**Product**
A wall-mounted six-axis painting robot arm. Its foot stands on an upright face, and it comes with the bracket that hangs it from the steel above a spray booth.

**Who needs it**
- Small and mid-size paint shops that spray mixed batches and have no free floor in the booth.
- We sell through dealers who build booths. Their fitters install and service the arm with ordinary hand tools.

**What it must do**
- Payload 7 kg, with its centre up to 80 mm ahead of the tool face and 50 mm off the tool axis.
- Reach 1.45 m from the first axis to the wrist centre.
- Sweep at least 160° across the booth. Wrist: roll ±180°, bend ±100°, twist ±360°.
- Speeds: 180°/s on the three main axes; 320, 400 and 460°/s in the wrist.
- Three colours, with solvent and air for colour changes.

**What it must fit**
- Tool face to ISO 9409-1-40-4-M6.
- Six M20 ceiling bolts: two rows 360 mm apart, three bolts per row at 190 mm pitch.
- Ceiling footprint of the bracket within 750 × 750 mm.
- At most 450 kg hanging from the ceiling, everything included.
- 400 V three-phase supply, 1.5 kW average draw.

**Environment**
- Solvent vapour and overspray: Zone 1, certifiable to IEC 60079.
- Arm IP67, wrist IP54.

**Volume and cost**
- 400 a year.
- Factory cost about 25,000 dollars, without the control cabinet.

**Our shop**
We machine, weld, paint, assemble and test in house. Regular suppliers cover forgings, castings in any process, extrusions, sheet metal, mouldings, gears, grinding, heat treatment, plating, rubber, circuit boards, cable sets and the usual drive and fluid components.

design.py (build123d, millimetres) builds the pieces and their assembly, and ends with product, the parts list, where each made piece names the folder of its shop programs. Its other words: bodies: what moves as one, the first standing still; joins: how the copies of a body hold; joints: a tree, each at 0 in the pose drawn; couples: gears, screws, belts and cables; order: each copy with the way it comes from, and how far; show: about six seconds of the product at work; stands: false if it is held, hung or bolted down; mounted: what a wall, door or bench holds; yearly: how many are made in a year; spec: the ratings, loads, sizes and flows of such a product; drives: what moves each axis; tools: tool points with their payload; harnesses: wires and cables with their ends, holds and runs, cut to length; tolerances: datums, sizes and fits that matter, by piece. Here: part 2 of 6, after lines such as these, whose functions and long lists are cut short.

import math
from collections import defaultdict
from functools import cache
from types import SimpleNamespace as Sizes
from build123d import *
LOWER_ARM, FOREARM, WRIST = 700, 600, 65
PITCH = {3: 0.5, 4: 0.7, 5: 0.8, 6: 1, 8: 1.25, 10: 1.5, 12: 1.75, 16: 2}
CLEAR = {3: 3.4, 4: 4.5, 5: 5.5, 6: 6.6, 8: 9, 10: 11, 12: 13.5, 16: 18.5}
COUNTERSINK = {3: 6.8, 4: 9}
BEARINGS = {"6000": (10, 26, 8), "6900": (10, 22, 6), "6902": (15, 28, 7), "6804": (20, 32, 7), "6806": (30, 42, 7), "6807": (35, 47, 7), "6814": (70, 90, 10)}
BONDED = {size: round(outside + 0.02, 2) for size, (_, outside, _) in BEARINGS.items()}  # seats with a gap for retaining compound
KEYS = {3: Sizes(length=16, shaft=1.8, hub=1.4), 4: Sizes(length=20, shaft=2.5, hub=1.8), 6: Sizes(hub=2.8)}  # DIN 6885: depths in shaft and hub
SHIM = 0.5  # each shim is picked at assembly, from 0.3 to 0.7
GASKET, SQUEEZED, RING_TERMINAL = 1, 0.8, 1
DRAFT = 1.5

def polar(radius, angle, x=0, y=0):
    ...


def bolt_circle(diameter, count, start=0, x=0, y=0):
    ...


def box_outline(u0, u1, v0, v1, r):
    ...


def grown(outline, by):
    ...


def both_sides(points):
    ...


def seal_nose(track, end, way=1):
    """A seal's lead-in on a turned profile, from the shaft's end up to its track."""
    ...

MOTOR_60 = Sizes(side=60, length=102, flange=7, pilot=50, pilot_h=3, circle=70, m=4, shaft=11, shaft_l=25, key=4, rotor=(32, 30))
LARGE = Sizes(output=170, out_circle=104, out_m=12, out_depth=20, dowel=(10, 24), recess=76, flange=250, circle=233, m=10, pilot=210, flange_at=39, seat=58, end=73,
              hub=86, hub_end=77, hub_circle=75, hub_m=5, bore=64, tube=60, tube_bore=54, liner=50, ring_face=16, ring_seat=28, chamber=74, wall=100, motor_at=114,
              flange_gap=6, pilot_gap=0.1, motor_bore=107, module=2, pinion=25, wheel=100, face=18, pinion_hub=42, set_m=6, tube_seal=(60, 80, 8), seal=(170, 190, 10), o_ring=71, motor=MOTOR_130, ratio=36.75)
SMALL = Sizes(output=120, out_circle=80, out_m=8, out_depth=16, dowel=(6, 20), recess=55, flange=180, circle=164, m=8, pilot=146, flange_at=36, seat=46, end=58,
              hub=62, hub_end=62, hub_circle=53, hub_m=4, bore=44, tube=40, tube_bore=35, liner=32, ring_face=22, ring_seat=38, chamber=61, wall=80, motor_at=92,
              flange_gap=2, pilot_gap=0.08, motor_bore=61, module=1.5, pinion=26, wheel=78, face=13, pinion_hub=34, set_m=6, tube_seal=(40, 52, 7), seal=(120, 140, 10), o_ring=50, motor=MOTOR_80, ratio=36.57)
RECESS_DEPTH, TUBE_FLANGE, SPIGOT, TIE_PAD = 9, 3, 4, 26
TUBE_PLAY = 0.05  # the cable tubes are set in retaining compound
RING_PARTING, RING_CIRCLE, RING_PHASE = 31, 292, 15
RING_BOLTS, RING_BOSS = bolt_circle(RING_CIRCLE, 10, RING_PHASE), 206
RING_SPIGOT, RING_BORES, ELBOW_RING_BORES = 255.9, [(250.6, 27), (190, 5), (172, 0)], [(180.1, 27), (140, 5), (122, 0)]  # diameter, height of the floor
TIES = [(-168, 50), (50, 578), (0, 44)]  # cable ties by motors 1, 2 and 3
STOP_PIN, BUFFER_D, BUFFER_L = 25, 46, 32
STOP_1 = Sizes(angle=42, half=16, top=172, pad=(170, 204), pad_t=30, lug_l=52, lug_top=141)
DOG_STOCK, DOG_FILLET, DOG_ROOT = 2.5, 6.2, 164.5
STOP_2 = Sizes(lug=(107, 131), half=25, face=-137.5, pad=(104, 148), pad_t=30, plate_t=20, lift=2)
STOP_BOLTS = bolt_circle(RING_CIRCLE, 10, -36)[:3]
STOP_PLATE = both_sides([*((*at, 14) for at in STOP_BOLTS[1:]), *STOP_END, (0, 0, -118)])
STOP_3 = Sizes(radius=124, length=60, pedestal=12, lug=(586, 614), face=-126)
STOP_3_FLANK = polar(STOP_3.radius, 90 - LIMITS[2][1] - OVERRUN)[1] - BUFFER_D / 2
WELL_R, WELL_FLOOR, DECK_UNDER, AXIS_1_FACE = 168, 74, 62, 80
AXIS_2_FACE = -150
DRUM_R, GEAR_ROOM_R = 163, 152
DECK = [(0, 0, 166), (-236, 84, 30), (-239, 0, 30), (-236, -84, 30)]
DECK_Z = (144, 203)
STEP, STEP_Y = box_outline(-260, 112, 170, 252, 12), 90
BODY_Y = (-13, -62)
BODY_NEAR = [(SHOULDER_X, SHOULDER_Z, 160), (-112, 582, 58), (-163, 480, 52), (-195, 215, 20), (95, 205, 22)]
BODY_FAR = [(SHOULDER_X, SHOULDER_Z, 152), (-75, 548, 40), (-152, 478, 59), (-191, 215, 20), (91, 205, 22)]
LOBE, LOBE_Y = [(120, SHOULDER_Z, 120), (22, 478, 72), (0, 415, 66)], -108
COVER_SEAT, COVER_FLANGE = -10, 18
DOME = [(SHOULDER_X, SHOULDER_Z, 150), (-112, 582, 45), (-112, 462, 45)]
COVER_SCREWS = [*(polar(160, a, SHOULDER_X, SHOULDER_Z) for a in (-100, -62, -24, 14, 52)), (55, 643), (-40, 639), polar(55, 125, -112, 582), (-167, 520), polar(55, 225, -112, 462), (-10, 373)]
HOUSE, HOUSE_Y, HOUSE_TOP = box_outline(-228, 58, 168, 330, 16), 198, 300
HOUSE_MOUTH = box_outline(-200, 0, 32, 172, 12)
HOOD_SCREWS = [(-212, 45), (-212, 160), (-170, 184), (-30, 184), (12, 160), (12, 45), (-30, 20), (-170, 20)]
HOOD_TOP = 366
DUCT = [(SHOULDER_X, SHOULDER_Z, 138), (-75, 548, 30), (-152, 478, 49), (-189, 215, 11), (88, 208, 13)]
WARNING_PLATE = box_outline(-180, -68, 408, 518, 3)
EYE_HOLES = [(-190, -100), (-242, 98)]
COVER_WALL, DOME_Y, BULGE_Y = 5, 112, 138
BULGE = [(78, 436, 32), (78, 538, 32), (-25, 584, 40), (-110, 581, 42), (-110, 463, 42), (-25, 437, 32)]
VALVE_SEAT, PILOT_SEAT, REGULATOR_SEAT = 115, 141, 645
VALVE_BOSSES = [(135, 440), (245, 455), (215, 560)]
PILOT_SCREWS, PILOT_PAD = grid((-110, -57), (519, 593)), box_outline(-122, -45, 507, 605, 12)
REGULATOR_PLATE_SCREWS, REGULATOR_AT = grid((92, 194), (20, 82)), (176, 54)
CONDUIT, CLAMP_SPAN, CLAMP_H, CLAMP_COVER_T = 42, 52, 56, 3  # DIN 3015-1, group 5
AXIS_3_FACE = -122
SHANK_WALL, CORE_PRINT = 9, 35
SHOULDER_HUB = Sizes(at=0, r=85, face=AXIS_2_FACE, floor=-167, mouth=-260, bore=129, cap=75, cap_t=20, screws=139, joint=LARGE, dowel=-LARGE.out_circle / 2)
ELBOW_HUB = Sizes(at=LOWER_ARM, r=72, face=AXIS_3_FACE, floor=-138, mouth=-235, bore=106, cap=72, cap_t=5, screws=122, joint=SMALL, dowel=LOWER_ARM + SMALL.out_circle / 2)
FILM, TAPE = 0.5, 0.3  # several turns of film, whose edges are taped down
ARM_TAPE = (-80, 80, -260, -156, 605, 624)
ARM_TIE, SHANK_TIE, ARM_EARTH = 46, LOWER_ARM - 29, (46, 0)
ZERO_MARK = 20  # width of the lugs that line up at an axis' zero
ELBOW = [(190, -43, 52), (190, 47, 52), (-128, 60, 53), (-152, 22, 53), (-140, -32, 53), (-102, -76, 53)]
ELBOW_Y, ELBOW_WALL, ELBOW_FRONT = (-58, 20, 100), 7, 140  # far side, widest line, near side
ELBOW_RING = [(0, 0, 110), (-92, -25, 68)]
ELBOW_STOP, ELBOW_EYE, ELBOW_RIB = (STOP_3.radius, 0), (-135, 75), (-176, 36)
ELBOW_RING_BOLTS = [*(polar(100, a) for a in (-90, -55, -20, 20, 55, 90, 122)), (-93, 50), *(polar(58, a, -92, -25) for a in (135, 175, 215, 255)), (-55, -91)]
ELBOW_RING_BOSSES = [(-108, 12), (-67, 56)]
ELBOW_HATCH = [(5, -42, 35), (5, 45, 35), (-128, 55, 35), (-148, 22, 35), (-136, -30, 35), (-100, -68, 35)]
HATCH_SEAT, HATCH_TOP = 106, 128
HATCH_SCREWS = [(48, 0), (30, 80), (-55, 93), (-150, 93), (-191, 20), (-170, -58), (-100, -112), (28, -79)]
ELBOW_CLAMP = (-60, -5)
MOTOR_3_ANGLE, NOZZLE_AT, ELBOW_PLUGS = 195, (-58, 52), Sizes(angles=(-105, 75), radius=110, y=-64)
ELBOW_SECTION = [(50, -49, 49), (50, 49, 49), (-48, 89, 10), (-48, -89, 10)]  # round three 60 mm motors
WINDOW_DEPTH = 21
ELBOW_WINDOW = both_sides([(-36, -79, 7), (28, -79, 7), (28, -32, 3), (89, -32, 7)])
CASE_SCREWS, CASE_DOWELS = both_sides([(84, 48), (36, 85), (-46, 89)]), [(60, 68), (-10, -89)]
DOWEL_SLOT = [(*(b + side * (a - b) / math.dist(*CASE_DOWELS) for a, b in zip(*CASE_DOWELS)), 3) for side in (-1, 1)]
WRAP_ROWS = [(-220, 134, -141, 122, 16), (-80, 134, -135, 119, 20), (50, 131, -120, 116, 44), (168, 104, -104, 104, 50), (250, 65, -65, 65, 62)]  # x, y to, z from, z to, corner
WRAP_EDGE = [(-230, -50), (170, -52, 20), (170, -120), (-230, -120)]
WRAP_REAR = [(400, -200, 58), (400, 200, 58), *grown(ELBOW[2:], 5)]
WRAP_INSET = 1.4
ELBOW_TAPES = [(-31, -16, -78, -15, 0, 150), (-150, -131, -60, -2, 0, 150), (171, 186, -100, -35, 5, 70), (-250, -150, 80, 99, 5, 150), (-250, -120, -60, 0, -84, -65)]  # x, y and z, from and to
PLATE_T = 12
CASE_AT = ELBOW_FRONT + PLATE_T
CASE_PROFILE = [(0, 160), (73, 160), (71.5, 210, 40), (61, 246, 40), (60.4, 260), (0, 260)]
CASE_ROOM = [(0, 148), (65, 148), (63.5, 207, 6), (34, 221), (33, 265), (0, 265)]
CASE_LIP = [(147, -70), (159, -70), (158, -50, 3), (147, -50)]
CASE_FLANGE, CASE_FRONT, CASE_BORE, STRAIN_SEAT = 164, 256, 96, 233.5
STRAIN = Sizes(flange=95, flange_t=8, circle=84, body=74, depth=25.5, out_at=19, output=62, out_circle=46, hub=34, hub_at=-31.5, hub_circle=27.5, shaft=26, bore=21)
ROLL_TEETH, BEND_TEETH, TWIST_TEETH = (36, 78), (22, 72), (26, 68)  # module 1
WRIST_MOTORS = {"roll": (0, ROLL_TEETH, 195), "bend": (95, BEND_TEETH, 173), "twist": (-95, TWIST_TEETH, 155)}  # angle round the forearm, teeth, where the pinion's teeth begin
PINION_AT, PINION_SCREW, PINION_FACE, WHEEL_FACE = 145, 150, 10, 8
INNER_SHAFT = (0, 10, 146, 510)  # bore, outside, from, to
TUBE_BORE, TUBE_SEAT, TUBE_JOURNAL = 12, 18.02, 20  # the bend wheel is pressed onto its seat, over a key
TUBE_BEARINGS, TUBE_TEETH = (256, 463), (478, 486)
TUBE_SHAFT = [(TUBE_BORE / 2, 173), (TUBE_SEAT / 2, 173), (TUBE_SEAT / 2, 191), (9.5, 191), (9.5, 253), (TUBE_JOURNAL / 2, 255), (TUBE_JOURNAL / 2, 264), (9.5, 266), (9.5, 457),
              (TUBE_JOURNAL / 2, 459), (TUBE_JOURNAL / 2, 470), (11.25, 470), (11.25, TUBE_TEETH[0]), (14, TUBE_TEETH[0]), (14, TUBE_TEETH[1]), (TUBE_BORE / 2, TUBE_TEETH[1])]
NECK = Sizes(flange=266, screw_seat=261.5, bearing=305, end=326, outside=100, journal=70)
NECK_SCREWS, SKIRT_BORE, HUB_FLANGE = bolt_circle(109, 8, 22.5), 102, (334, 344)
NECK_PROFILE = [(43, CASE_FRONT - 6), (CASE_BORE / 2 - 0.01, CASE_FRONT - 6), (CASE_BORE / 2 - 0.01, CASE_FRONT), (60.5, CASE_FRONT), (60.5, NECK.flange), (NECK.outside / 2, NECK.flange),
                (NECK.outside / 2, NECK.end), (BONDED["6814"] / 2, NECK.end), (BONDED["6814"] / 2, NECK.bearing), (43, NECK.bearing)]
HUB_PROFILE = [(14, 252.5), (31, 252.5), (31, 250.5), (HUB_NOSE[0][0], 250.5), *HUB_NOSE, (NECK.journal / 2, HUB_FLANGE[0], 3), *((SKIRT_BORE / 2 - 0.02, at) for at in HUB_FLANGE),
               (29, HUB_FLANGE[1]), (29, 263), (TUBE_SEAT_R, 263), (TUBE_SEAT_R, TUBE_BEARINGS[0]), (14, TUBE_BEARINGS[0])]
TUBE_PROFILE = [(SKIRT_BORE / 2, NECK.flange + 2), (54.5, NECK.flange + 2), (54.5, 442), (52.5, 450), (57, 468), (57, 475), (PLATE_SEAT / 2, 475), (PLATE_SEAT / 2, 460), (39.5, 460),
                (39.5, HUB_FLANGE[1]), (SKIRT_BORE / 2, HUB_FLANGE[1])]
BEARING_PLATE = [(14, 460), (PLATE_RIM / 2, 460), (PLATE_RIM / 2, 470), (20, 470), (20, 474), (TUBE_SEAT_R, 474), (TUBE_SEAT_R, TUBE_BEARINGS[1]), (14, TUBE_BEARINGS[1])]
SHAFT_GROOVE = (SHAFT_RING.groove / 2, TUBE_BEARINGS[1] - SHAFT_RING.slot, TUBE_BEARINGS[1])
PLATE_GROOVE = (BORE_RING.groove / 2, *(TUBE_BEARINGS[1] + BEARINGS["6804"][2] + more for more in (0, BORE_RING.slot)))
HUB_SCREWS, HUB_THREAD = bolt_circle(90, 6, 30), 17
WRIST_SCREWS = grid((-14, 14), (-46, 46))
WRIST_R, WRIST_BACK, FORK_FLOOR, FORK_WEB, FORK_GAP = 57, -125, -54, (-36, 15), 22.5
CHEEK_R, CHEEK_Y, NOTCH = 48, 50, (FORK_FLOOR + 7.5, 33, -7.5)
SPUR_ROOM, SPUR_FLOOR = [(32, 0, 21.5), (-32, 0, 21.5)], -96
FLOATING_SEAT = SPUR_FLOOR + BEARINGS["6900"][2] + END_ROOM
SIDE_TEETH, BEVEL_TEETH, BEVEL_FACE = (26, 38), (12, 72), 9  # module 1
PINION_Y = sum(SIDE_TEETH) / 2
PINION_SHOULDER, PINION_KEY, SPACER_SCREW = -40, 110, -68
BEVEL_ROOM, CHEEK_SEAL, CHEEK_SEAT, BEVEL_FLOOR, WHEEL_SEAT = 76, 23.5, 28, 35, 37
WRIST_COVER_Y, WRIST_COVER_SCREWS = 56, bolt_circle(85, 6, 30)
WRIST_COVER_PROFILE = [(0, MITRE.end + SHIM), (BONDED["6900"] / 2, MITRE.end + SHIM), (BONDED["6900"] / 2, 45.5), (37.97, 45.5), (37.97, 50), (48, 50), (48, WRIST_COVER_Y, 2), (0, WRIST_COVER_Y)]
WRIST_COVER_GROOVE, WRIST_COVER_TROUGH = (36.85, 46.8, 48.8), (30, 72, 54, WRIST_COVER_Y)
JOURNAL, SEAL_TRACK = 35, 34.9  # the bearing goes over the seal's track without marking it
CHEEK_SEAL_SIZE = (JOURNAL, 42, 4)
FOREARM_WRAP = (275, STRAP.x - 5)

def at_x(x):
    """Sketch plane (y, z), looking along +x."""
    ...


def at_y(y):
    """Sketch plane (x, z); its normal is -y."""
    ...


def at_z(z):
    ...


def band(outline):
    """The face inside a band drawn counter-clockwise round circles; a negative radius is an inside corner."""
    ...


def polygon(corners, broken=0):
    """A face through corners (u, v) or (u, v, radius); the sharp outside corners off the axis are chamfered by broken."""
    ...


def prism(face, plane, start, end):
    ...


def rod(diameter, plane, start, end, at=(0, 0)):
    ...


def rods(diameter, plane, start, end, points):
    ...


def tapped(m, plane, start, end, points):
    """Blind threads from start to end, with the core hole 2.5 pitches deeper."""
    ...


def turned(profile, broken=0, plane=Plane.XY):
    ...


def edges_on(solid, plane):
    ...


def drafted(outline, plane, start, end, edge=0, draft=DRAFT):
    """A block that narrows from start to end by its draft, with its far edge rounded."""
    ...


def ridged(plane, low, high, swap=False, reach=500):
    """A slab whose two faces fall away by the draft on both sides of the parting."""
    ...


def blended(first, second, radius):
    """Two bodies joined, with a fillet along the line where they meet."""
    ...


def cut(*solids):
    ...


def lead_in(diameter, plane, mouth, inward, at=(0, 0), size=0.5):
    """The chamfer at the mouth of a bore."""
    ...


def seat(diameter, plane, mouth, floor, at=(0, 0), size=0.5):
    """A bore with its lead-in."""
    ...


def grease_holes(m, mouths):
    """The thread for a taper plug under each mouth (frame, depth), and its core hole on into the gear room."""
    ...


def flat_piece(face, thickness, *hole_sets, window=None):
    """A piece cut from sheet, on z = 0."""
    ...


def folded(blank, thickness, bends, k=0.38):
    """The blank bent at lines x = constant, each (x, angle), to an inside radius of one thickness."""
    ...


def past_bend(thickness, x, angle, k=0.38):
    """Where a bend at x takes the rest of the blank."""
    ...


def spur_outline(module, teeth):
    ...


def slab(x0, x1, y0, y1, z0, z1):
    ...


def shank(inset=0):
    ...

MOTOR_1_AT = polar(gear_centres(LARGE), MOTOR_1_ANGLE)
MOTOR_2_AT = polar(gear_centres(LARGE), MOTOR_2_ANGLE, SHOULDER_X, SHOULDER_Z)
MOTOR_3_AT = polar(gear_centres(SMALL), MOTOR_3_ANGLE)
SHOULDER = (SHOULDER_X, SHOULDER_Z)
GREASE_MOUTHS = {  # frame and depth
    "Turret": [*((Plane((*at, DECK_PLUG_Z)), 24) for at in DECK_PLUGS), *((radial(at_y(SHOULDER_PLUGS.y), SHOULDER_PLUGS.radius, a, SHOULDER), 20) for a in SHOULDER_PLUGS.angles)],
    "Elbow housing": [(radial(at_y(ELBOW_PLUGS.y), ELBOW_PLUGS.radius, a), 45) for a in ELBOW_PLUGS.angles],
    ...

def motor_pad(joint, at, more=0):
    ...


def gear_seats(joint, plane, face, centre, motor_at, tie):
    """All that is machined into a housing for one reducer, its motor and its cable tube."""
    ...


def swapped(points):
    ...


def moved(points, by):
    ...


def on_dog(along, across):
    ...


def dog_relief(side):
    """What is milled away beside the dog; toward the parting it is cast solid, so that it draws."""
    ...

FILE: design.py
@cache
def turret_outside():
    """The turret's skin as poured; it parts on y = 0."""
    low, high = DECK_Z
    deck = Pos(0, 0, high) * Rot(DRAFT, 0, 0) * drafted(DECK, at_z, low - high - 10, 0, 16, draft=0.1)
    deck = (deck & prism(polygon([(0, low), (0, 300), (-200, 300), (-200, low + 5)]), at_x, -400, 400)).solid()
    sections = [(BODY_Y[0], BODY_NEAR), (-29, grown(BODY_NEAR, -0.5)), (BODY_Y[1] + 4, BODY_FAR), (BODY_Y[1] + 1, grown(BODY_FAR, -2.5)), (BODY_Y[1], grown(BODY_FAR, -6))]
    body = Solid.make_loft([at_y(y) * band(outline).outer_wire() for y, outline in sections], ruled=True)
    near, far = (on_dog(STOP_1.pad[1] + 1, side * (STOP_1.half + DOG_STOCK)) for side in (-1, 1))
    dog = [(DRUM_R - 15, 0), (near[0] + near[1] * math.tan(math.radians(DRAFT)), 0), (*near, 2), (*far, 2), on_dog(DRUM_R - 15, STOP_1.half + DOG_STOCK)]
    with BuildPart() as turret:
        add((rod(2 * DRUM_R, at_z, 90, 170) & ridged(at_x, AXIS_1_FACE + LARGE.ring_seat - 6, 300)).solid())
        add((prism(polygon(dog), at_z, 90, 200) & ridged(at_x, AXIS_1_FACE + LARGE.ring_seat - 6, STOP_1.top)).solid())
        add([deck, deck.mirror(Plane.XZ)])
        add([drafted(STEP, at_y, 0, y, 6) for y in (-STEP_Y, STEP_Y)])
        add(body)
        add(drafted(box_outline(-214, 56, 200, HOUSE_TOP + 5, 8), at_y, 0, -30))
        add(drafted(grown(DOME, COVER_FLANGE), at_y, COVER_SEAT + 3, -30, 5))
        add(drafted([(*SHOULDER, DRUM_R + 2)], at_y, -20, AXIS_2_FACE + LARGE.ring_seat - 3))
        add(drafted(LOBE, at_y, -40, LOBE_Y, 12, draft=3))
        add(drafted(grown(WARNING_PLATE, 4), at_y, -40, BODY_Y[1] - 2))
        add(drafted(HOUSE, at_y, 0, HOUSE_Y, 8).cut(prism(polygon([(-1, HOUSE_TOP + 6), (220, HOUSE_TOP + 1.5), (220, 400), (-1, 400)]), at_x, -300, 100)))
    return turret.part


def gear_room(plane, face, centre, motor_at):
    """The cored room behind a large reducer."""
    j = LARGE
    room = prism(band([(*centre, GEAR_ROOM_R), (*motor_at, 31)]), plane, face + j.chamber, face + j.wall)
    room = room.fillet(4, edges_on(room, plane(face + j.chamber)) + edges_on(room, plane(face + j.wall)))
    return room.fuse(rod(j.flange, plane, face - 10, face + j.seat - 3, centre), rod(j.pilot - 6, plane, face, face + j.wall - 5, centre),
                     rod(j.tube - 4, plane, face + j.wall - 8, face + j.motor_at + 8, centre), rod(j.tube + 4, plane, face + j.wall - 8, face + j.motor_at + 8, motor_at))


@cache
def turret_rooms():
    """Gear rooms, motor rooms and the cable duct between them."""
    floor_1, floor_2 = AXIS_1_FACE + LARGE.motor_at, AXIS_2_FACE + LARGE.motor_at
    lower = prism(polygon([(-200, -50, 12), (44, -50, 12), (44, 187, 14), (-213, 187, 14), (-213, 14, 6), (-200, 6, 6)]), at_z, floor_1 - 2, HOUSE_TOP - 16)
    drum_1, drum_2 = rod(2 * DRUM_R, at_z, 100, floor_1 - 2), rod(2 * DRUM_R, at_y, -150, floor_2 - 2, SHOULDER)
    with BuildPart() as rooms:
        add(drafted(grown(DECK, -12), at_z, floor_1 - 5, DECK_Z[0] + 14, 6).cut(drum_1))
        add(drafted(box_outline(-249, 101, -79, 79, 12), at_z, 180, 240, 5).cut(drum_1))
        add([prism(band(DUCT), at_y, BODY_Y[1] + 9, BODY_Y[0] - 9).cut(drum_2), drafted(grown(LOBE, -10), at_y, -40, LOBE_Y + 9, 4, draft=3).cut(drum_2)])
        add(lower.fillet(4, edges_on(lower, at_z(HOUSE_TOP - 16))))
        add(prism(band(HOUSE_MOUTH), at_z, 270, HOUSE_TOP + 20))
        add(drafted(grown(DOME, -COVER_WALL), at_y, 5, -25, 3))
        cut(prism(band(motor_pad(LARGE, MOTOR_1_AT)), at_z, 150, floor_1 + 3), rod(92, at_z, 150, floor_1), rod(TIE_PAD, at_z, 150, floor_1 + 3, TIES[0]),
            prism(band(motor_pad(LARGE, MOTOR_2_AT)), at_y, -45, floor_2 + 3), rod(92, at_y, -45, floor_2, SHOULDER), rod(TIE_PAD, at_y, -45, floor_2 + 3, TIES[1]))
        cut(*rods(24, at_z, 140, 210, EYE_HOLES), *rods(18, at_y, COVER_SEAT, -28, COVER_SCREWS), *rods(20, at_y, floor_2, -58, bolt_circle(LARGE.motor.circle, 4, 45, *MOTOR_2_AT)))
        cut(*(prism(band([(x, z, 10), (MOTOR_2_AT[0], z, 10)]), at_y, floor_2, -52) for x, z in bolt_circle(LARGE.motor.circle, 4, 45, *MOTOR_2_AT)[1:3]))  # ribs feed the two outer screw bosses
        add(gear_room(at_z, AXIS_1_FACE, (0, 0), MOTOR_1_AT))
        add(gear_room(at_y, AXIS_2_FACE, SHOULDER, MOTOR_2_AT))
    return rooms.part


def make_turret():
    with BuildPart() as turret:
        add(turret_outside())
        cut(turret_rooms())
        cut(slab(-300, 400, -300, 300, 0, AXIS_1_FACE + LARGE.ring_seat), slab(-300, 400, -300, AXIS_2_FACE + LARGE.ring_seat, 300, 700))
        cut(slab(-300, 400, COVER_SEAT, 300, HOUSE_TOP + 12, 700), slab(-300, 100, 9, 300, HOUSE_TOP, HOUSE_TOP + 20))
        gear_seats(LARGE, at_z, AXIS_1_FACE, (0, 0), MOTOR_1_AT, TIES[0])
        gear_seats(LARGE, at_y, AXIS_2_FACE, SHOULDER, MOTOR_2_AT, TIES[1])
        ring_1, ring_2 = AXIS_1_FACE + LARGE.ring_seat, AXIS_2_FACE + LARGE.ring_seat
        cut(*tapped(12, at_z, ring_1, ring_1 + 26, RING_BOLTS), *tapped(12, at_y, ring_2, ring_2 + 26, moved(swapped(RING_BOLTS), SHOULDER)),
            *tapped(6, at_y, COVER_SEAT, COVER_SEAT - 11, COVER_SCREWS), *tapped(6, at_z, HOUSE_TOP, HOUSE_TOP - 11, HOOD_SCREWS),
            *rods(10 - PITCH[10], at_z, 140, 210, EYE_HOLES))
        cut(*grease_holes(10, GREASE_MOUTHS["Turret"]), *(prism(dog_relief(side), at_z, ring_1, DECK_Z[0]) for side in (1, -1)))
    return turret.part


@cache
def turret_cover_casting():
    rim = COVER_SEAT + SQUEEZED
    with BuildPart() as room:
        add(drafted(grown(DOME, -COVER_WALL), at_y, rim - 4, DOME_Y - COVER_WALL, 17))
        add(drafted(grown(BULGE, -COVER_WALL), at_y, 60, BULGE_Y - COVER_WALL, 9))
        cut(*(drafted([(*at, 10)], at_y, DOME_Y, VALVE_SEAT - 20, 3, draft=5) for at in VALVE_BOSSES), *(drafted([(*at, 10)], at_y, BULGE_Y, PILOT_SEAT - 20, 3, draft=5) for at in PILOT_SCREWS))
    with BuildPart() as cover:
        add(blended(drafted(grown(DOME, COVER_FLANGE), at_y, rim - 3, rim + 11.5, 2), drafted(DOME, at_y, rim, DOME_Y, 22), 3))
        add(drafted(BULGE, at_y, 60, BULGE_Y, 14))
        add([drafted([(*at, 13)], at_y, DOME_Y - 3, VALVE_SEAT + 2, draft=5) for at in VALVE_BOSSES] + [drafted(PILOT_PAD, at_y, BULGE_Y - 3, PILOT_SEAT + 2, draft=5)])
        add(drafted(box_outline(78, 208, 600, REGULATOR_SEAT + 4, 8), at_y, rim - 3, 95, 3))
        cut(room.part)
    return cover.part


def make_turret_cover():
    rim = COVER_SEAT + SQUEEZED
    with BuildPart() as cover:
        add(turret_cover_casting())
        cut(slab(-300, 400, -30, rim, 200, 700), *rods(30, at_y, VALVE_SEAT, VALVE_SEAT + 5, VALVE_BOSSES), slab(-300, 400, PILOT_SEAT, 160, 200, 700), slab(60, 230, 4, 110, REGULATOR_SEAT, 670))
        cut(*rods(CLEAR[6], at_y, rim, 5, COVER_SCREWS), *tapped(6, at_y, VALVE_SEAT, VALVE_SEAT - 12, VALVE_BOSSES), *tapped(6, at_y, PILOT_SEAT, PILOT_SEAT - 12, PILOT_SCREWS),
            *tapped(4, at_z, REGULATOR_SEAT, REGULATOR_SEAT - 9.5, REGULATOR_PLATE_SCREWS))
        cut(*rods(11.5, at_y, rim + 10, 8, COVER_SCREWS))
    return cover.part


def make_cover_gasket():
    return flat_piece(band(grown(DOME, COVER_FLANGE - 1)), GASKET, (CLEAR[6], COVER_SCREWS), window=band(grown(DOME, -COVER_WALL + 1)))


@cache
def hood_casting():
    rim = HOUSE_TOP + SQUEEZED
    shell = blended(drafted(grown(HOUSE_MOUTH, 20), at_z, rim - 3, rim + 11.5, 1), drafted(grown(HOUSE_MOUTH, 4), at_z, rim, HOOD_TOP, 9), 1.5)
    return shell.cut(drafted(grown(HOUSE_MOUTH, -0.5), at_z, rim - 4, HOOD_TOP - COVER_WALL, 5))


def make_motor_hood():
    rim = HOUSE_TOP + SQUEEZED
    with BuildPart() as hood:
        add(hood_casting())
        cut(slab(-300, 100, -50, 250, 280, rim), *rods(CLEAR[6], at_z, rim, rim + 15, HOOD_SCREWS))
        cut(*rods(11.5, at_z, rim + 10, rim + 15, HOOD_SCREWS))
    return hood.part


def make_hood_gasket():
    return flat_piece(band(grown(HOUSE_MOUTH, 19)), GASKET, (CLEAR[6], HOOD_SCREWS), window=band(HOUSE_MOUTH))


def make_warning_plate():
    return flat_piece(band(WARNING_PLATE), 1)


def joint_ring_casting():
    return turned([(83, 2), (101, 2, 2), (104, 13.5, 2), (159.5, 13.5, 5), (160, RING_PARTING), (132, RING_PARTING), (131, 35), (122, 35), (121, RING_PARTING), (92, RING_PARTING), (91, 9, 3), (83.5, 9)])


def make_joint_ring():
    j = LARGE
    with BuildPart() as ring:
        add(joint_ring_casting())
        cut(*(rod(d, at_z, 40, depth) for d, depth in RING_BORES), turned(sleeve_profile(RING_SPIGOT, 340, j.ring_seat, 40)), rod(340, at_z, j.ring_seat + 5, 40))
        cut(*rods(CLEAR[12], at_z, 10, 40, RING_BOLTS), turned(sleeve_profile(RING_BOSS, 340, 0, j.ring_face)))  # faced all over: the stop lug sweeps it
    return ring.part


# ================================================================ lower arm
@cache
def arm_outside():
    """The lower arm's skin as poured; it parts on x = 0."""
    with BuildPart() as arm:
        add(shank())
        for hub in (SHOULDER_HUB, ELBOW_HUB):
            add((rod(2 * hub.r, at_y, hub.mouth - 10, hub.face + 15, (0, hub.at)) & ridged(at_z, hub.mouth - 4, hub.face + SPIGOT + 3)).solid())
        lugs = [(box_outline(-166, STOP_2.face, *STOP_2.lug, 4), STOP_2.half), (box_outline(-166, AXIS_2_FACE - 2, 78, STOP_2.lug[0] + 8, 4), STOP_2.half - 3),
                (box_outline(-152, STOP_3.face, *STOP_3.lug, 3), STOP_3_FLANK), (box_outline(-150, -124, LOWER_ARM + ELBOW_HUB.r - 6, LOWER_ARM + ELBOW_HUB.r + 5, 3), ZERO_MARK / 2)]
        add([drafted(outline, at_x, 0, side * half) for outline, half in lugs for side in (1, -1)])
    return arm.part


@cache
def arm_room():
    """The cable way from hub to hub."""
    with BuildPart() as room:
        add(shank(SHANK_WALL))
        for hub in (SHOULDER_HUB, ELBOW_HUB):
            wide, mouth, way = hub.r - SHANK_WALL - 1, hub.bore / 2 - 3, hub.joint.tube_bore / 2
            profile = [(0, hub.mouth - CORE_PRINT), (mouth, hub.mouth - CORE_PRINT), (mouth, hub.mouth + 16), (wide, hub.mouth + 24, 5), (wide, hub.floor - 2, 5), (way, hub.floor - 2, 8), (way, hub.face + CORE_PRINT), (0, hub.face + CORE_PRINT)]
            add(turned(profile, plane=Plane((0, 0, hub.at), x_dir=(0, 0, 1 if hub.at else -1), z_dir=(0, 1, 0))))
    return room.part


def make_lower_arm():
    with BuildPart() as arm:
        add(arm_outside())
        cut(arm_room())
        for hub in (SHOULDER_HUB, ELBOW_HUB):
            j, centre, pilot = hub.joint, (0, hub.at), hub.joint.recess / 2 - 0.02
            facing = [(0, hub.face + SPIGOT), (pilot - 0.5, hub.face + SPIGOT), (pilot, hub.face + SPIGOT - 0.5), (pilot, hub.face), (hub.r + 1, hub.face), (hub.r + 1, hub.face + 20), (0, hub.face + 20)]
            cut(turned(facing, plane=Plane((0, 0, hub.at), z_dir=(0, 1, 0))), rod(2 * hub.r + 2, at_y, hub.mouth, hub.mouth - 10, centre))
            cut(rod(hub.bore, at_y, hub.mouth, hub.floor, centre))
            cut(*rods(CLEAR[j.out_m], at_y, hub.floor, hub.face, bolt_circle(j.out_circle, 8, 22.5, *centre)), *tapped(4, at_y, hub.mouth, hub.mouth + 9, bolt_circle(hub.screws, 3, 90, *centre)),
                lead_in(hub.bore, at_y, hub.mouth, 1, centre, 1), rod(j.dowel[0], at_y, hub.face, hub.face - j.dowel[1] / 2 - 1, (0, hub.dowel)))
        cut(*tapped(6, at_y, SHOULDER_HUB.floor, SHOULDER_HUB.floor + 11, [(0, ARM_TIE), ARM_EARTH]), *tapped(6, at_y, ELBOW_HUB.floor, ELBOW_HUB.floor + 9, [(0, SHANK_TIE)]))
    return arm.part


def cap_profile(hub):
    skin, spigot = min(hub.cap_t, 4), hub.bore / 2 - 0.05
    return [(0, hub.cap_t - skin), (spigot - 6, hub.cap_t - skin), (spigot - 6, -9), (spigot, -9), (spigot, 0), (hub.cap, 0), (hub.cap, hub.cap_t, 2), (0, hub.cap_t)]


def cap_groove(hub):
    return (hub.bore / 2 - 1.6, -6.4, -3.6)


def groove(radius, start, end):
    return turned([(radius, start), (radius + 5, start), (radius + 5, end), (radius, end)])


def hub_cap(hub):
    with BuildPart() as cap:
        revolve(Plane.XZ * polygon(cap_profile(hub), 0.5), Axis.Z)
        cut(groove(*cap_groove(hub)))
        with Locations((0, 0, hub.cap_t)), PolarLocations(hub.screws / 2, 3):
            if hub.cap_t > 10:
                CounterBoreHole(CLEAR[4] / 2, 3.75, hub.cap_t - 5)
            else:
                CounterSinkHole(CLEAR[4] / 2, COUNTERSINK[4] / 2, counter_sink_angle=90)
    return cap.part


def make_shoulder_cap():
    return hub_cap(SHOULDER_HUB)


def make_elbow_cap():
    return hub_cap(ELBOW_HUB)


def make_arm_wrap():
    with BuildPart() as film:
        add(shank(-FILM - 0.05))
        add(slab(-200, 200, -300, -100, SHOULDER_HUB.r + 2, LOWER_ARM - ELBOW_HUB.r - 3), mode=Mode.INTERSECT)
        cut(shank(-0.05), slab(-STOP_2.half - 1, STOP_2.half + 1, -170, -100, 0, STOP_2.lug[1] + 1), slab(-60, 60, -154, -100, STOP_3.lug[0] - 1, LOWER_ARM))
    return film.part


def make_arm_tape():
    with BuildPart() as tape:
        add(shank(-FILM - 0.05 - TAPE))
        add(slab(*ARM_TAPE), mode=Mode.INTERSECT)
        cut(shank(-FILM - 0.05))
    return tape.part


# ================================================================ elbow
def elbow_body(inset, front):
    far, parting, near = ELBOW_Y
    halves = [drafted(grown(ELBOW, -inset), at_y, parting, far + inset, 12 - inset), drafted(grown(ELBOW, -inset), at_y, parting, near - inset, 48 - inset)]
    return (halves[0].fuse(halves[1]) & Pos(0, parting, 0) * ridged(at_z, -400, front, swap=True)).solid()


def elbow_boss():
    return [(*ELBOW_STOP, 26), (116, 39, -12), *ELBOW_RING, ELBOW_RING[0], (116, -39, -12)]


@cache
def elbow_outside():
    """The elbow housing's skin as poured; it parts on its widest line."""
    with BuildPart() as elbow:
        add(elbow_body(0, ELBOW_FRONT + 4))
        add(drafted(grown(ELBOW_RING, 3), at_y, ELBOW_Y[1], AXIS_3_FACE + SMALL.ring_seat - 3))
        add(drafted(grown(ELBOW_HATCH, 19), at_y, ELBOW_Y[1], HATCH_SEAT + 3, draft=1.1))
        add([drafted([(*ELBOW_EYE, 11)], at_y, ELBOW_Y[0] + 4, ELBOW_Y[0] - 10, 2, draft=5), drafted([(*ELBOW_EYE, 4), (*ELBOW_RIB, 4)], at_y, ELBOW_Y[0] + 4, ELBOW_Y[0] - 6, 2, draft=5)])
    return elbow.part


@cache
def elbow_room():
    """Motor room and gear room."""
    j, face = SMALL, AXIS_3_FACE
    with BuildPart() as room:
        add(elbow_body(ELBOW_WALL, ELBOW_FRONT - 17))
        add(drafted(grown(ELBOW_HATCH, 0.5), at_y, HATCH_SEAT + 20, 30))
        cut(prism(band([(0, 0, 92), (*MOTOR_3_AT, 50)]), at_y, -70, face + j.wall + 6))
        cut(prism(band(motor_pad(j, MOTOR_3_AT)), at_y, -70, face + j.motor_at + 2), rod(64, at_y, -70, face + j.motor_at - 0.5), *rods(TIE_PAD, at_y, -70, face + j.motor_at + 2, [TIES[2], NOZZLE_AT]))
        add([rod(j.flange - 4, at_y, face + 10, face + j.seat - 3), rod(j.pilot - 6, at_y, face + 20, face + j.wall), rod(j.tube - 4, at_y, face + 30, 0),
             rod(j.motor.pilot - 6, at_y, face + j.motor_bore + 3, 0, MOTOR_3_AT)])
    return room.part


def dowel_seats(start, end):
    return rod(6, at_x, start, end, CASE_DOWELS[0]), prism(band(DOWEL_SLOT), at_x, start, end)


def make_elbow_housing():
    ring_seat, floor = AXIS_3_FACE + SMALL.ring_seat, AXIS_3_FACE + SMALL.motor_at
    with BuildPart() as elbow:
        add(elbow_outside())
        cut(elbow_room())
        cut(slab(ELBOW_FRONT, 300, -200, 200, -200, 200), slab(-300, 300, -200, ring_seat, -200, 200), slab(-300, 300, HATCH_SEAT, 200, -200, 200))
        gear_seats(SMALL, at_y, AXIS_3_FACE, (0, 0), MOTOR_3_AT, TIES[2])
        cut(rod(TIE_PAD + 2, at_y, floor, floor + 5, NOZZLE_AT), *tapped(6, at_y, floor, floor - 7, [NOZZLE_AT]), *grease_holes(10, GREASE_MOUTHS["Elbow housing"]),
            *tapped(8, at_y, ELBOW_Y[0] - 10, ELBOW_Y[0], [ELBOW_EYE]))
        cut(prism(polygon(ELBOW_WINDOW), at_x, ELBOW_FRONT - WINDOW_DEPTH, ELBOW_FRONT))
        cut(*tapped(8, at_y, ring_seat, ring_seat + 16, ELBOW_RING_BOLTS), *tapped(6, at_y, HATCH_SEAT, HATCH_SEAT - 11, HATCH_SCREWS),
            *tapped(6, at_x, ELBOW_FRONT, ELBOW_FRONT - 13, CASE_SCREWS), *dowel_seats(ELBOW_FRONT, ELBOW_FRONT - 10))
    return elbow.part

@cache
def elbow_ring_casting():
    j = SMALL
    with BuildPart() as ring:
        add(drafted(grown(elbow_boss(), 0.5), at_y, j.ring_seat + 3, j.ring_face - 1.5))
        add(turned([(0, 2), (78, 2, 3), (80, 11, 5), (91, j.ring_face), (0, j.ring_face)], plane=Plane.ZX))
        add([drafted([(*ELBOW_STOP, 24)], at_y, j.ring_face, STOP_3.pedestal, draft=5), drafted(box_outline(-ZERO_MARK / 2, ZERO_MARK / 2, 72, 86, 3), at_y, j.ring_face, 3)])
        add([drafted([(*at, 10)], at_y, j.ring_face, j.ring_face - 12, 3, draft=5) for at in ELBOW_RING_BOSSES])
        cut(turned([(0, 0), (58, 0), (58.5, 9), (66, 9, 3), (67, 30), (86, 30, 3), (87, 45), (0, 45)], plane=Plane.ZX))
    return ring.part


def make_elbow_ring():
    j = SMALL
    with BuildPart() as ring:
        add(elbow_ring_casting())
        cut(slab(-200, 200, j.ring_seat, 50, -200, 200), *(rod(d, at_y, 50, depth) for d, depth in ELBOW_RING_BORES))
        cut(*rods(CLEAR[8], at_y, 10, j.ring_seat, ELBOW_RING_BOLTS), *rods(15, at_y, 10, j.ring_face, ELBOW_RING_BOLTS), *seat(STOP_PIN, at_y, j.ring_seat, 10, ELBOW_STOP))
    return ring.part


@cache
def elbow_cover_casting():
    rim = HATCH_SEAT + SQUEEZED
    clamp_pad = [(ELBOW_CLAMP[0], ELBOW_CLAMP[1] + s * CLAMP_SPAN / 2, 17) for s in (-1, 1)]
    with BuildPart() as cover:
        add(drafted(grown(ELBOW_HATCH, 17), at_y, rim - 3, rim + 11.5, 2))
        add(drafted(grown(ELBOW_HATCH, 2), at_y, rim + 9, HATCH_TOP, 8, draft=12))
        add(drafted(clamp_pad, at_y, HATCH_TOP - 1, HATCH_TOP + 8, draft=5))
        cut(drafted(grown(ELBOW_HATCH, -1), at_y, rim - 4, HATCH_TOP - COVER_WALL, 5, draft=12).cut(*(drafted([(*at[:2], 10)], at_y, HATCH_TOP, HATCH_TOP - 14, 3, draft=5) for at in clamp_pad)))
    return cover.part


def make_elbow_cover():
    rim = HATCH_SEAT + SQUEEZED
    with BuildPart() as cover:
        add(elbow_cover_casting())
        cut(slab(-300, 200, 80, rim, -200, 200), slab(-300, 200, HATCH_TOP + 6, 160, -200, 200), *rods(CLEAR[6], at_y, rim, rim + 15, HATCH_SCREWS))
        cut(*rods(11.5, at_y, rim + 10, rim + 20, HATCH_SCREWS), *tapped(6, at_y, HATCH_TOP + 6, HATCH_TOP - 7, moved([(0, -CLAMP_SPAN / 2), (0, CLAMP_SPAN / 2)], ELBOW_CLAMP)))
    return cover.part


def make_elbow_gasket():
    return flat_piece(band(grown(ELBOW_HATCH, 16.5)), GASKET, (CLEAR[6], HATCH_SCREWS), window=band(ELBOW_HATCH))


def wrist_motor_at(axis):
    angle, teeth, _ = WRIST_MOTORS[axis]
    return polar(sum(teeth) / 2, angle)


@cache
def gear_case_casting():
    lobe = wrist_motor_at("roll")
    round_room, lip = turned(CASE_ROOM, plane=at_x(0)), prism(polygon(CASE_LIP), at_z, -60, 60)
    room = round_room.cut(lip)
    lip_root = [edge for edge in new_edges(round_room, lip, combined=room) if edge.center().X > CASE_AT]
    with BuildPart() as case:
        add(drafted(ELBOW_SECTION, at_x, CASE_AT - 3, CASE_FLANGE + 1.5, 2))
        add(turned([(0, CASE_AT - 3), (73.4, CASE_AT - 3), *CASE_PROFILE[2:]], plane=at_x(0)))
        add(drafted([(*lobe, 30)], at_x, CASE_AT, 215, 10))
        cut(room.fillet(3, lip_root), drafted([(*lobe, 23)], at_x, CASE_AT - 4, 208, 2))
    return case.part


def make_gear_case():
    with BuildPart() as case:
        add(gear_case_casting())
        cut(slab(100, CASE_AT, -200, 200, -200, 200), slab(CASE_FRONT, 300, -200, 200, -200, 200))
        cut(rod(CASE_BORE, at_x, CASE_FRONT, STRAIN_SEAT), rod(STRAIN.body, at_x, STRAIN_SEAT, 205), *tapped(4, at_x, CASE_FRONT, CASE_FRONT - 12, NECK_SCREWS))
        cut(lead_in(CASE_BORE, at_x, CASE_FRONT, -1), lead_in(STRAIN.body, at_x, STRAIN_SEAT, -1), *rods(CLEAR[6], at_x, CASE_AT, CASE_FLANGE, CASE_SCREWS), *dowel_seats(CASE_AT, CASE_AT + 9))
        cut(*rods(11.5, at_x, CASE_FLANGE, CASE_FLANGE + 5, CASE_SCREWS), *tapped(3, at_x, STRAIN_SEAT, STRAIN_SEAT - 9, bolt_circle(STRAIN.circle, 12)))
        cut(*grease_holes(10, GREASE_MOUTHS["Gear case"]))
    return case.part


@cache
def wrap_skin(inset):
    sections = []
    for k, (x, y1, z0, z1, r) in enumerate(WRAP_ROWS):
        y0, s = (-65, r) if k == len(WRAP_ROWS) - 1 else (-86, 8)
        outline = [(y1 - r, z0 + r, r), (y1 - r, z1 - r, r), (y0 + s, z1 - s, s), (y0 + s, z0 + s, s)]
        sections.append(at_x(x) * band(grown(outline, -inset)).outer_wire())
    return (Solid.make_loft(sections) & drafted(grown(WRAP_REAR, -inset), at_y, -100, HATCH_TOP + 2 - inset, 16, draft=0.1)).solid()


def make_elbow_wrap():
    x, z = ELBOW_CLAMP
    with BuildPart() as film:
        add(wrap_skin(WRAP_INSET))
        cut(wrap_skin(WRAP_INSET + FILM * 1.2))
        cut(prism(polygon(WRAP_EDGE), at_z, -200, 200), prism(band(box_outline(x - 20, x + 20, z - 50, z + 50, 8)), at_y, 120, 150))
    return film.part


def make_elbow_tape(k):
    with BuildPart() as tape:
        add(wrap_skin(WRAP_INSET - TAPE))
        add(slab(*ELBOW_TAPES[k - 1]), mode=Mode.INTERSECT)
        cut(wrap_skin(WRAP_INSET))
    return tape.part


def make_forearm_wrap():
    bore = 2 * TUBE_PROFILE[1][0]
    return solid_of(rod(bore + 2 * TAPE, at_x, *FOREARM_WRAP), less=[rod(bore, at_x, *FOREARM_WRAP)])


# ================================================================ gearing of axes 1 to 3
def keyway(width, bore, start, end):
    """DIN 6885 keyway in a hub."""
    return slab(0, key_top(width, bore), -width / 2, width / 2, start, end)


def key_top(width, bore):
    return bore / 2 + KEYS[width].hub


def key_outline(width, middle=0):
    return [(0, middle + side * (KEYS[width].length - width) / 2, width / 2) for side in (-1, 1)]


def key_seat(width, shaft, middle):
    """DIN 6885 keyway in a shaft."""
    return prism(band(key_outline(width, middle)), at_x, shaft / 2 - KEYS[width].shaft, shaft)


def set_hole(m, height, way=1):
    return rod(m, at_x, 0, 30 * way, (0, height))


def gear(profile, module, teeth, start, end, *holes):
    rim = module * (teeth / 2 - 1.4)
    with BuildPart() as wheel:
        revolve(Plane.XZ * polygon(profile, 0.3), Axis.Z)
        cut(turned(sleeve_profile(2 * rim, 4 * rim, start, end)), *holes)
        extrude(at_z(start) * Face(spur_outline(module, teeth), [Wire.make_circle(rim)]), end - start, dir=(0, 0, 1))
    return wheel.part


def wheel_profile(j):
    tip, low, seat = j.module * (j.wheel / 2 + 1), j.hub_end + 1, j.hub / 2 + 0.02
    return [(j.bore / 2, j.hub_end), (seat, j.hub_end), (seat, j.hub_end - 2.5), (j.hub / 2 + 7, j.hub_end - 2.5), (j.hub / 2 + 7, low), (tip, low), (tip, low + j.face),
            (tip - 14, low + j.face), (tip - 14, j.hub_end + 8), (j.bore / 2, j.hub_end + 8)]


def pinion_profile(j):
    tip, shoulder, top = j.module * (j.pinion / 2 + 1), j.hub_end + j.face + 2, j.motor_at - j.motor.pilot_h - 1
    return [(j.motor.shaft / 2, j.hub_end), (tip, j.hub_end), (tip, shoulder), (j.pinion_hub / 2, shoulder), (j.pinion_hub / 2, top), (j.motor.shaft / 2, top)]


def pinion_screw(j):
    return j.hub_end + j.face + 7.5


def centre_wheel(j):
    return gear(wheel_profile(j), j.module, j.wheel, j.hub_end + 1, j.hub_end + 1 + j.face, *rods(CLEAR[j.hub_m], at_z, j.hub_end, j.hub_end + 8, bolt_circle(j.hub_circle, 6)))


def motor_pinion(j):
    return gear(pinion_profile(j), j.module, j.pinion, j.hub_end, j.hub_end + j.face + 2, keyway(j.motor.key, j.motor.shaft, 0, 200), set_hole(j.set_m, pinion_screw(j), -1))


def cable_tube_profile(j):
    low, end, outside = RECESS_DEPTH - TUBE_FLANGE, j.motor_at - 1, j.tube - TUBE_PLAY
    return [(j.tube_bore / 2, low), (j.recess / 2 - 0.1, low), (j.recess / 2 - 0.1, RECESS_DEPTH), (outside / 2, RECESS_DEPTH), *reversed(seal_nose(outside, end, -1)), (j.tube_bore / 2, end)]


def liner_profile(j):
    """A sleeve with rounded mouths, on which the harness slides as it twists; its collar lies between the tube and the next link's spigot."""
    seat, end, outside = RECESS_DEPTH - TUBE_FLANGE, j.motor_at - 0.5, j.tube_bore / 2 + 0.04
    bore, collar = j.liner / 2, j.tube / 2 + 1
    return [(bore, SPIGOT + 0.3, 3), (collar, SPIGOT + 0.3), (collar, seat), (outside, seat), (outside, end), (bore, end, 1)]


def lathe_piece(profile, broken=0.5):
    with BuildPart() as piece:
        revolve(Plane.XZ * polygon(profile, broken), Axis.Z)
    return piece.part


def sleeve_profile(bore, outside, start, end):
    return [(bore / 2, start), (outside / 2, start), (outside / 2, end), (bore / 2, end)]


def make_large_wheel():
    return centre_wheel(LARGE)


def make_small_wheel():
    return centre_wheel(SMALL)


def make_large_pinion():
    return motor_pinion(LARGE)


def make_small_pinion():
    return motor_pinion(SMALL)


def make_large_cable_tube():
    return lathe_piece(cable_tube_profile(LARGE), 0.3)


def make_small_cable_tube():
    return lathe_piece(cable_tube_profile(SMALL), 0.3)


def make_large_liner():
    return lathe_piece(liner_profile(LARGE), 0.3)


def make_small_liner():
    return lathe_piece(liner_profile(SMALL), 0.3)


STOP_BUFFER = sleeve_profile(STOP_PIN - 0.5, BUFFER_D, 0, BUFFER_L)


def make_stop_plate():
    return flat_piece(band(STOP_PLATE), STOP_2.plate_t, (CLEAR[12], STOP_BOLTS))


def make_shoulder_buffer():
    with BuildPart() as pad:
        Box(STOP_2.pad[1] - STOP_2.pad[0], STOP_2.pad_t, STOP_2.plate_t - STOP_2.lift)
    return pad.part


def make_turret_buffer():
    with BuildPart() as pad:
        Box(STOP_1.pad[1] - STOP_1.pad[0], STOP_1.pad_t, STOP_1.lug_top - AXIS_1_FACE - LARGE.ring_seat)
    return pad.part


def make_stop_buffer():
    return lathe_piece(STOP_BUFFER, 0)


TIE_BAR = Sizes(t=2, waist=54, bends=[(16, 90), (29, -90)], screw=8)
# Over axis 3 the harness is tied high in the elbow and well down the arm, and lies on the axis for most of the way between
TIE_POST = Sizes(t=3, waist=146, bends=[(30, 90)], screw=10)
TIE_ARM = Sizes(t=3, waist=156, bends=[(14, 60), (40, -42), (130, -18)], screw=10)


def tie_blank(strip):
    """A strip with a waist that keeps the cable tie in its place."""
    half = [(-8, -7, 2), *((strip.waist + along, side, 1) for along, side in ((-8, -7), (-6, -5), (6, -5), (8, -7))), (strip.waist + 14, -7, 2)]
    return flat_piece(polygon(both_sides(half)), strip.t, (CLEAR[6], [(0, 0)]))


def tie_strip(strip):
    return folded(tie_blank(strip), strip.t, strip.bends)


def tie_waist(strip):
    """A frame on the waist's lower face."""
    return math.prod((past_bend(strip.t, *bend) for bend in strip.bends), start=Location()) * Pos(strip.waist, 0)


def make_tie_post():
    return tie_strip(TIE_POST)


def make_tie_arm():
    return tie_strip(TIE_ARM)


def hook_blank():
    """The same strip with its waist turned across."""
    corners = [(-9, -8, 2), (60, -8, 4), (60, 29, 1), (63, 31, 1), (63, 35, 2), (47, 35, 2), (47, 31, 1), (50, 29, 1), (50, 8, 2), (-9, 8, 2)]
    return flat_piece(polygon(corners), TIE_BAR.t, (CLEAR[6], [(0, 0)]))


def make_tie_hook():
    return folded(hook_blank(), TIE_BAR.t, TIE_BAR.bends)


def make_tie_bar():
    return tie_strip(TIE_BAR)


# ================================================================ wrist drive in the elbow
def make_motor_plate():
    with BuildPart() as plate:
        extrude(band(ELBOW_SECTION), PLATE_T, dir=(0, 0, 1))
        for at in map(wrist_motor_at, WRIST_MOTORS):
            cut(*seat(MOTOR_60.pilot, at_z, 0, 4, at), rod(40, at_z, 4, PLATE_T, at), *rods(4, at_z, 0, PLATE_T, bolt_circle(MOTOR_60.circle, 4, 45, *at)))
        cut(*seat(BONDED["6900"], at_z, PLATE_T, PLATE_T - 6), rod(18, at_z, PLATE_T - 7, PLATE_T - 6), *rods(CLEAR[6], at_z, 0, PLATE_T, CASE_SCREWS), *rods(6, at_z, 0, PLATE_T, CASE_DOWELS))
    return plate.part


def wrist_pinion_profile(axis):
    _, (teeth, _), start = WRIST_MOTORS[axis]
    end, relief = start + PINION_FACE, PINION_AT + 21
    slim = teeth / 2 - 1.25 < 10.5  # the roots lie below the hub, which is necked for the hob
    neck = [(10.5, relief), (9.5, relief), (9.5, start)] if slim else [(10.5, start)]
    bore = [(8, end), (8, relief), (5.5, relief)] if end > relief and not slim else [(5.5, end)]
    return [(5.5, PINION_AT), (10.5, PINION_AT), *neck, (teeth / 2 + 1, start), (teeth / 2 + 1, end), *bore]


def wrist_pinion(axis):
    _, (teeth, _), start = WRIST_MOTORS[axis]
    return gear(wrist_pinion_profile(axis), 1, teeth, start, start + PINION_FACE, keyway(MOTOR_60.key, MOTOR_60.shaft, PINION_AT, start + PINION_FACE + 1), set_hole(4, PINION_SCREW, -1))


def make_roll_pinion():
    return wrist_pinion("roll")


def make_bend_pinion():
    return wrist_pinion("bend")


def make_twist_pinion():
    return wrist_pinion("twist")


# Module 1 wheels along the forearm: profile, teeth, where the teeth begin, middle of the key, height of the set screw that bears on it
ROLL_WHEEL = Sizes(profile=[(10.5, 196), (40, 196), (40, 204), (17.02, 204), (17.02, 202), (10.5, 202)], teeth=ROLL_TEETH[1], start=196)
BEND_WHEEL = Sizes(profile=[(9, 174), (37, 174), (37, 182), (15, 182), (15, 191), (9, 191)], teeth=BEND_TEETH[1], start=174, key=182.5, screw=None)
TWIST_WHEEL = Sizes(profile=[(5, 152), (6.8, 152), (6.8, 153), (11, 153), (11, 156), (35, 156), (35, 164), (11, 164), (11, 172), (5, 172)], teeth=TWIST_TEETH[1], start=156, key=163, screw=168)
SHAFT_GEAR = Sizes(profile=[(5, 487), (11, 487), (11, 494), (14, 494), (14, 502), (11, 502), (11, 503), (5, 503)], teeth=SIDE_TEETH[0], start=494, key=495, screw=490.5)
SIDE_WHEEL = Sizes(profile=[(5, 0), (7.4, 0), (7.4, 2), (20, 2), (20, 10), (11, 10), (11, 26), (7.4, 26), (7.4, 28), (5, 28)], teeth=SIDE_TEETH[1], start=2, screw=18)
WHEEL_KEY, MITRE_KEY = 3, 4


def shaft_wheel(w):
    holes = [set_hole(4, w.screw)] if w.screw else []
    return gear(w.profile, 1, w.teeth, w.start, w.start + WHEEL_FACE, keyway(WHEEL_KEY, 2 * w.profile[0][0], w.profile[0][1], w.profile[-1][1]), *holes)


def make_roll_wheel():
    w = ROLL_WHEEL
    return gear(w.profile, 1, w.teeth, w.start, w.start + WHEEL_FACE, *rods(CLEAR[3], at_z, 196, 202, bolt_circle(STRAIN.hub_circle, 6)))


def make_bend_wheel():
    return shaft_wheel(BEND_WHEEL)


def make_twist_wheel():
    return shaft_wheel(TWIST_WHEEL)


def make_shaft_gear():
    return shaft_wheel(SHAFT_GEAR)


def make_side_wheel():
    return shaft_wheel(SIDE_WHEEL)


def make_inner_shaft():
    with BuildPart() as shaft:
        revolve(Plane.XZ * polygon(sleeve_profile(*INNER_SHAFT), 0.5), Axis.Z)
        cut(*(key_seat(WHEEL_KEY, INNER_SHAFT[1], w.key) for w in (TWIST_WHEEL, SHAFT_GEAR)))
    return shaft.part


def make_tube_shaft():
    return gear(TUBE_SHAFT, 1, SIDE_TEETH[0], *TUBE_TEETH, key_seat(WHEEL_KEY, TUBE_SEAT, BEND_WHEEL.key), groove(*SHAFT_GROOVE))


# ================================================================ forearm and wrist
def make_neck_sleeve():
    with BuildPart() as sleeve:
        revolve(Plane.XZ * polygon(NECK_PROFILE, 0.5), Axis.Z)
        cut(*rods(CLEAR[4], at_z, CASE_FRONT, NECK.screw_seat, NECK_SCREWS), *rods(7.5, at_z, NECK.screw_seat, NECK.flange, NECK_SCREWS))
    return sleeve.part


def make_forearm_hub():
    with BuildPart() as hub:
        revolve(Plane.XZ * polygon(HUB_PROFILE, 0.5), Axis.Z)
        cut(*rods(CLEAR[4], at_z, 250, 263, bolt_circle(STRAIN.out_circle, 8)), *rods(CLEAR[6], at_z, *HUB_FLANGE, HUB_SCREWS))
    return hub.part


def make_forearm_tube():
    with BuildPart() as tube:
        revolve(Plane.XZ * polygon(TUBE_PROFILE, 0.5), Axis.Z)
        cut(*tapped(6, at_z, HUB_FLANGE[1], HUB_FLANGE[1] + HUB_THREAD, HUB_SCREWS), *tapped(6, at_z, 475, 461, WRIST_SCREWS))
    return tube.part


def make_bearing_plate():
    radius, start, end = PLATE_GROOVE
    with BuildPart() as plate:
        revolve(Plane.XZ * polygon(BEARING_PLATE, 0.5), Axis.Z)
        cut(rod(2 * radius, at_z, start, end))
    return plate.part


def make_wrist_body():
    cheek = band(both_sides([(0, 0, CHEEK_R), NOTCH, (FORK_FLOOR - 1, NOTCH[1] + 1, 1)]))
    with BuildPart() as body:
        extrude(at_y(0) * cheek, CHEEK_Y, both=True)
        cut(turned(sleeve_profile(2 * WRIST_R, 3 * WRIST_R, WRIST_BACK, NOTCH[0]), plane=at_x(0)))
        add([rod(2 * WRIST_R, at_x, WRIST_BACK, FORK_FLOOR), rod(81.96, at_x, WRIST_BACK - 4, WRIST_BACK)])
        cut(slab(FORK_WEB[0], 60, -FORK_GAP, FORK_GAP, -60, 60))
        cut(*(Rot(turn, 0, 0) * prism(band(box_outline(-FORK_GAP, FORK_GAP, FORK_WEB[1], 80, 10.2)), at_x, FORK_FLOOR, 0) for turn in (0, 180)))
        # room for the spur pairs, and the bores of the two pinion shafts
        cut(prism(band(SPUR_ROOM), at_x, WRIST_BACK - 5, SPUR_FLOOR), *seat(BONDED["6900"], at_x, SPUR_FLOOR, FLOATING_SEAT), rod(18, at_x, FLOATING_SEAT, FLOATING_SEAT + 1))
        for side in (1, -1):
            line, screw = (side * PINION_Y, 0), (SPACER_SCREW, 0)
            cut(*seat(BONDED["6000"], at_x, SPUR_FLOOR, PINION_SHOULDER, line), rod(16.5, at_x, PINION_SHOULDER, -26, line))
            cut(*seat(BEVEL_ROOM, at_y, side * CHEEK_Y, side * BEVEL_FLOOR, size=1), *seat(BONDED["6807"], at_y, side * BEVEL_FLOOR, side * CHEEK_SEAT),
                *seat(CHEEK_SEAL_SIZE[1], at_y, side * CHEEK_SEAT, side * CHEEK_SEAL), rod(JOURNAL + 3, at_y, side * CHEEK_SEAL, side * FORK_GAP))
            cut(*tapped(3, at_y, side * CHEEK_Y, side * (CHEEK_Y - 7), WRIST_COVER_SCREWS), rod(4, at_y, side * 40, side * 53, screw), rod(7, at_y, side * 53, side * 60, screw))
        cut(*grease_holes(8, GREASE_MOUTHS["Wrist body"]))
        cut(*rods(CLEAR[6], at_x, WRIST_BACK, -77, WRIST_SCREWS), *rods(11, at_x, -77, FORK_FLOOR, WRIST_SCREWS))
    return body.part


def make_wrist_cover():
    with BuildPart() as cover:
        revolve(Plane.XZ * polygon(WRIST_COVER_PROFILE, 0.3), Axis.Z)
        cut(groove(*WRIST_COVER_GROOVE), turned(sleeve_profile(*WRIST_COVER_TROUGH)))
        with Locations((0, 0, WRIST_COVER_Y)), Locations(*WRIST_COVER_SCREWS):
            CounterSinkHole(CLEAR[3] / 2, COUNTERSINK[3] / 2, counter_sink_angle=90)
    return cover.part


PINION_SPACER = sleeve_profile(22, 25.96, 0, PINION_SHOULDER - SHIM - SPUR_FLOOR - 2 * BEARINGS["6000"][2])


def make_pinion_spacer():
    return lathe_piece(PINION_SPACER, 0.3)
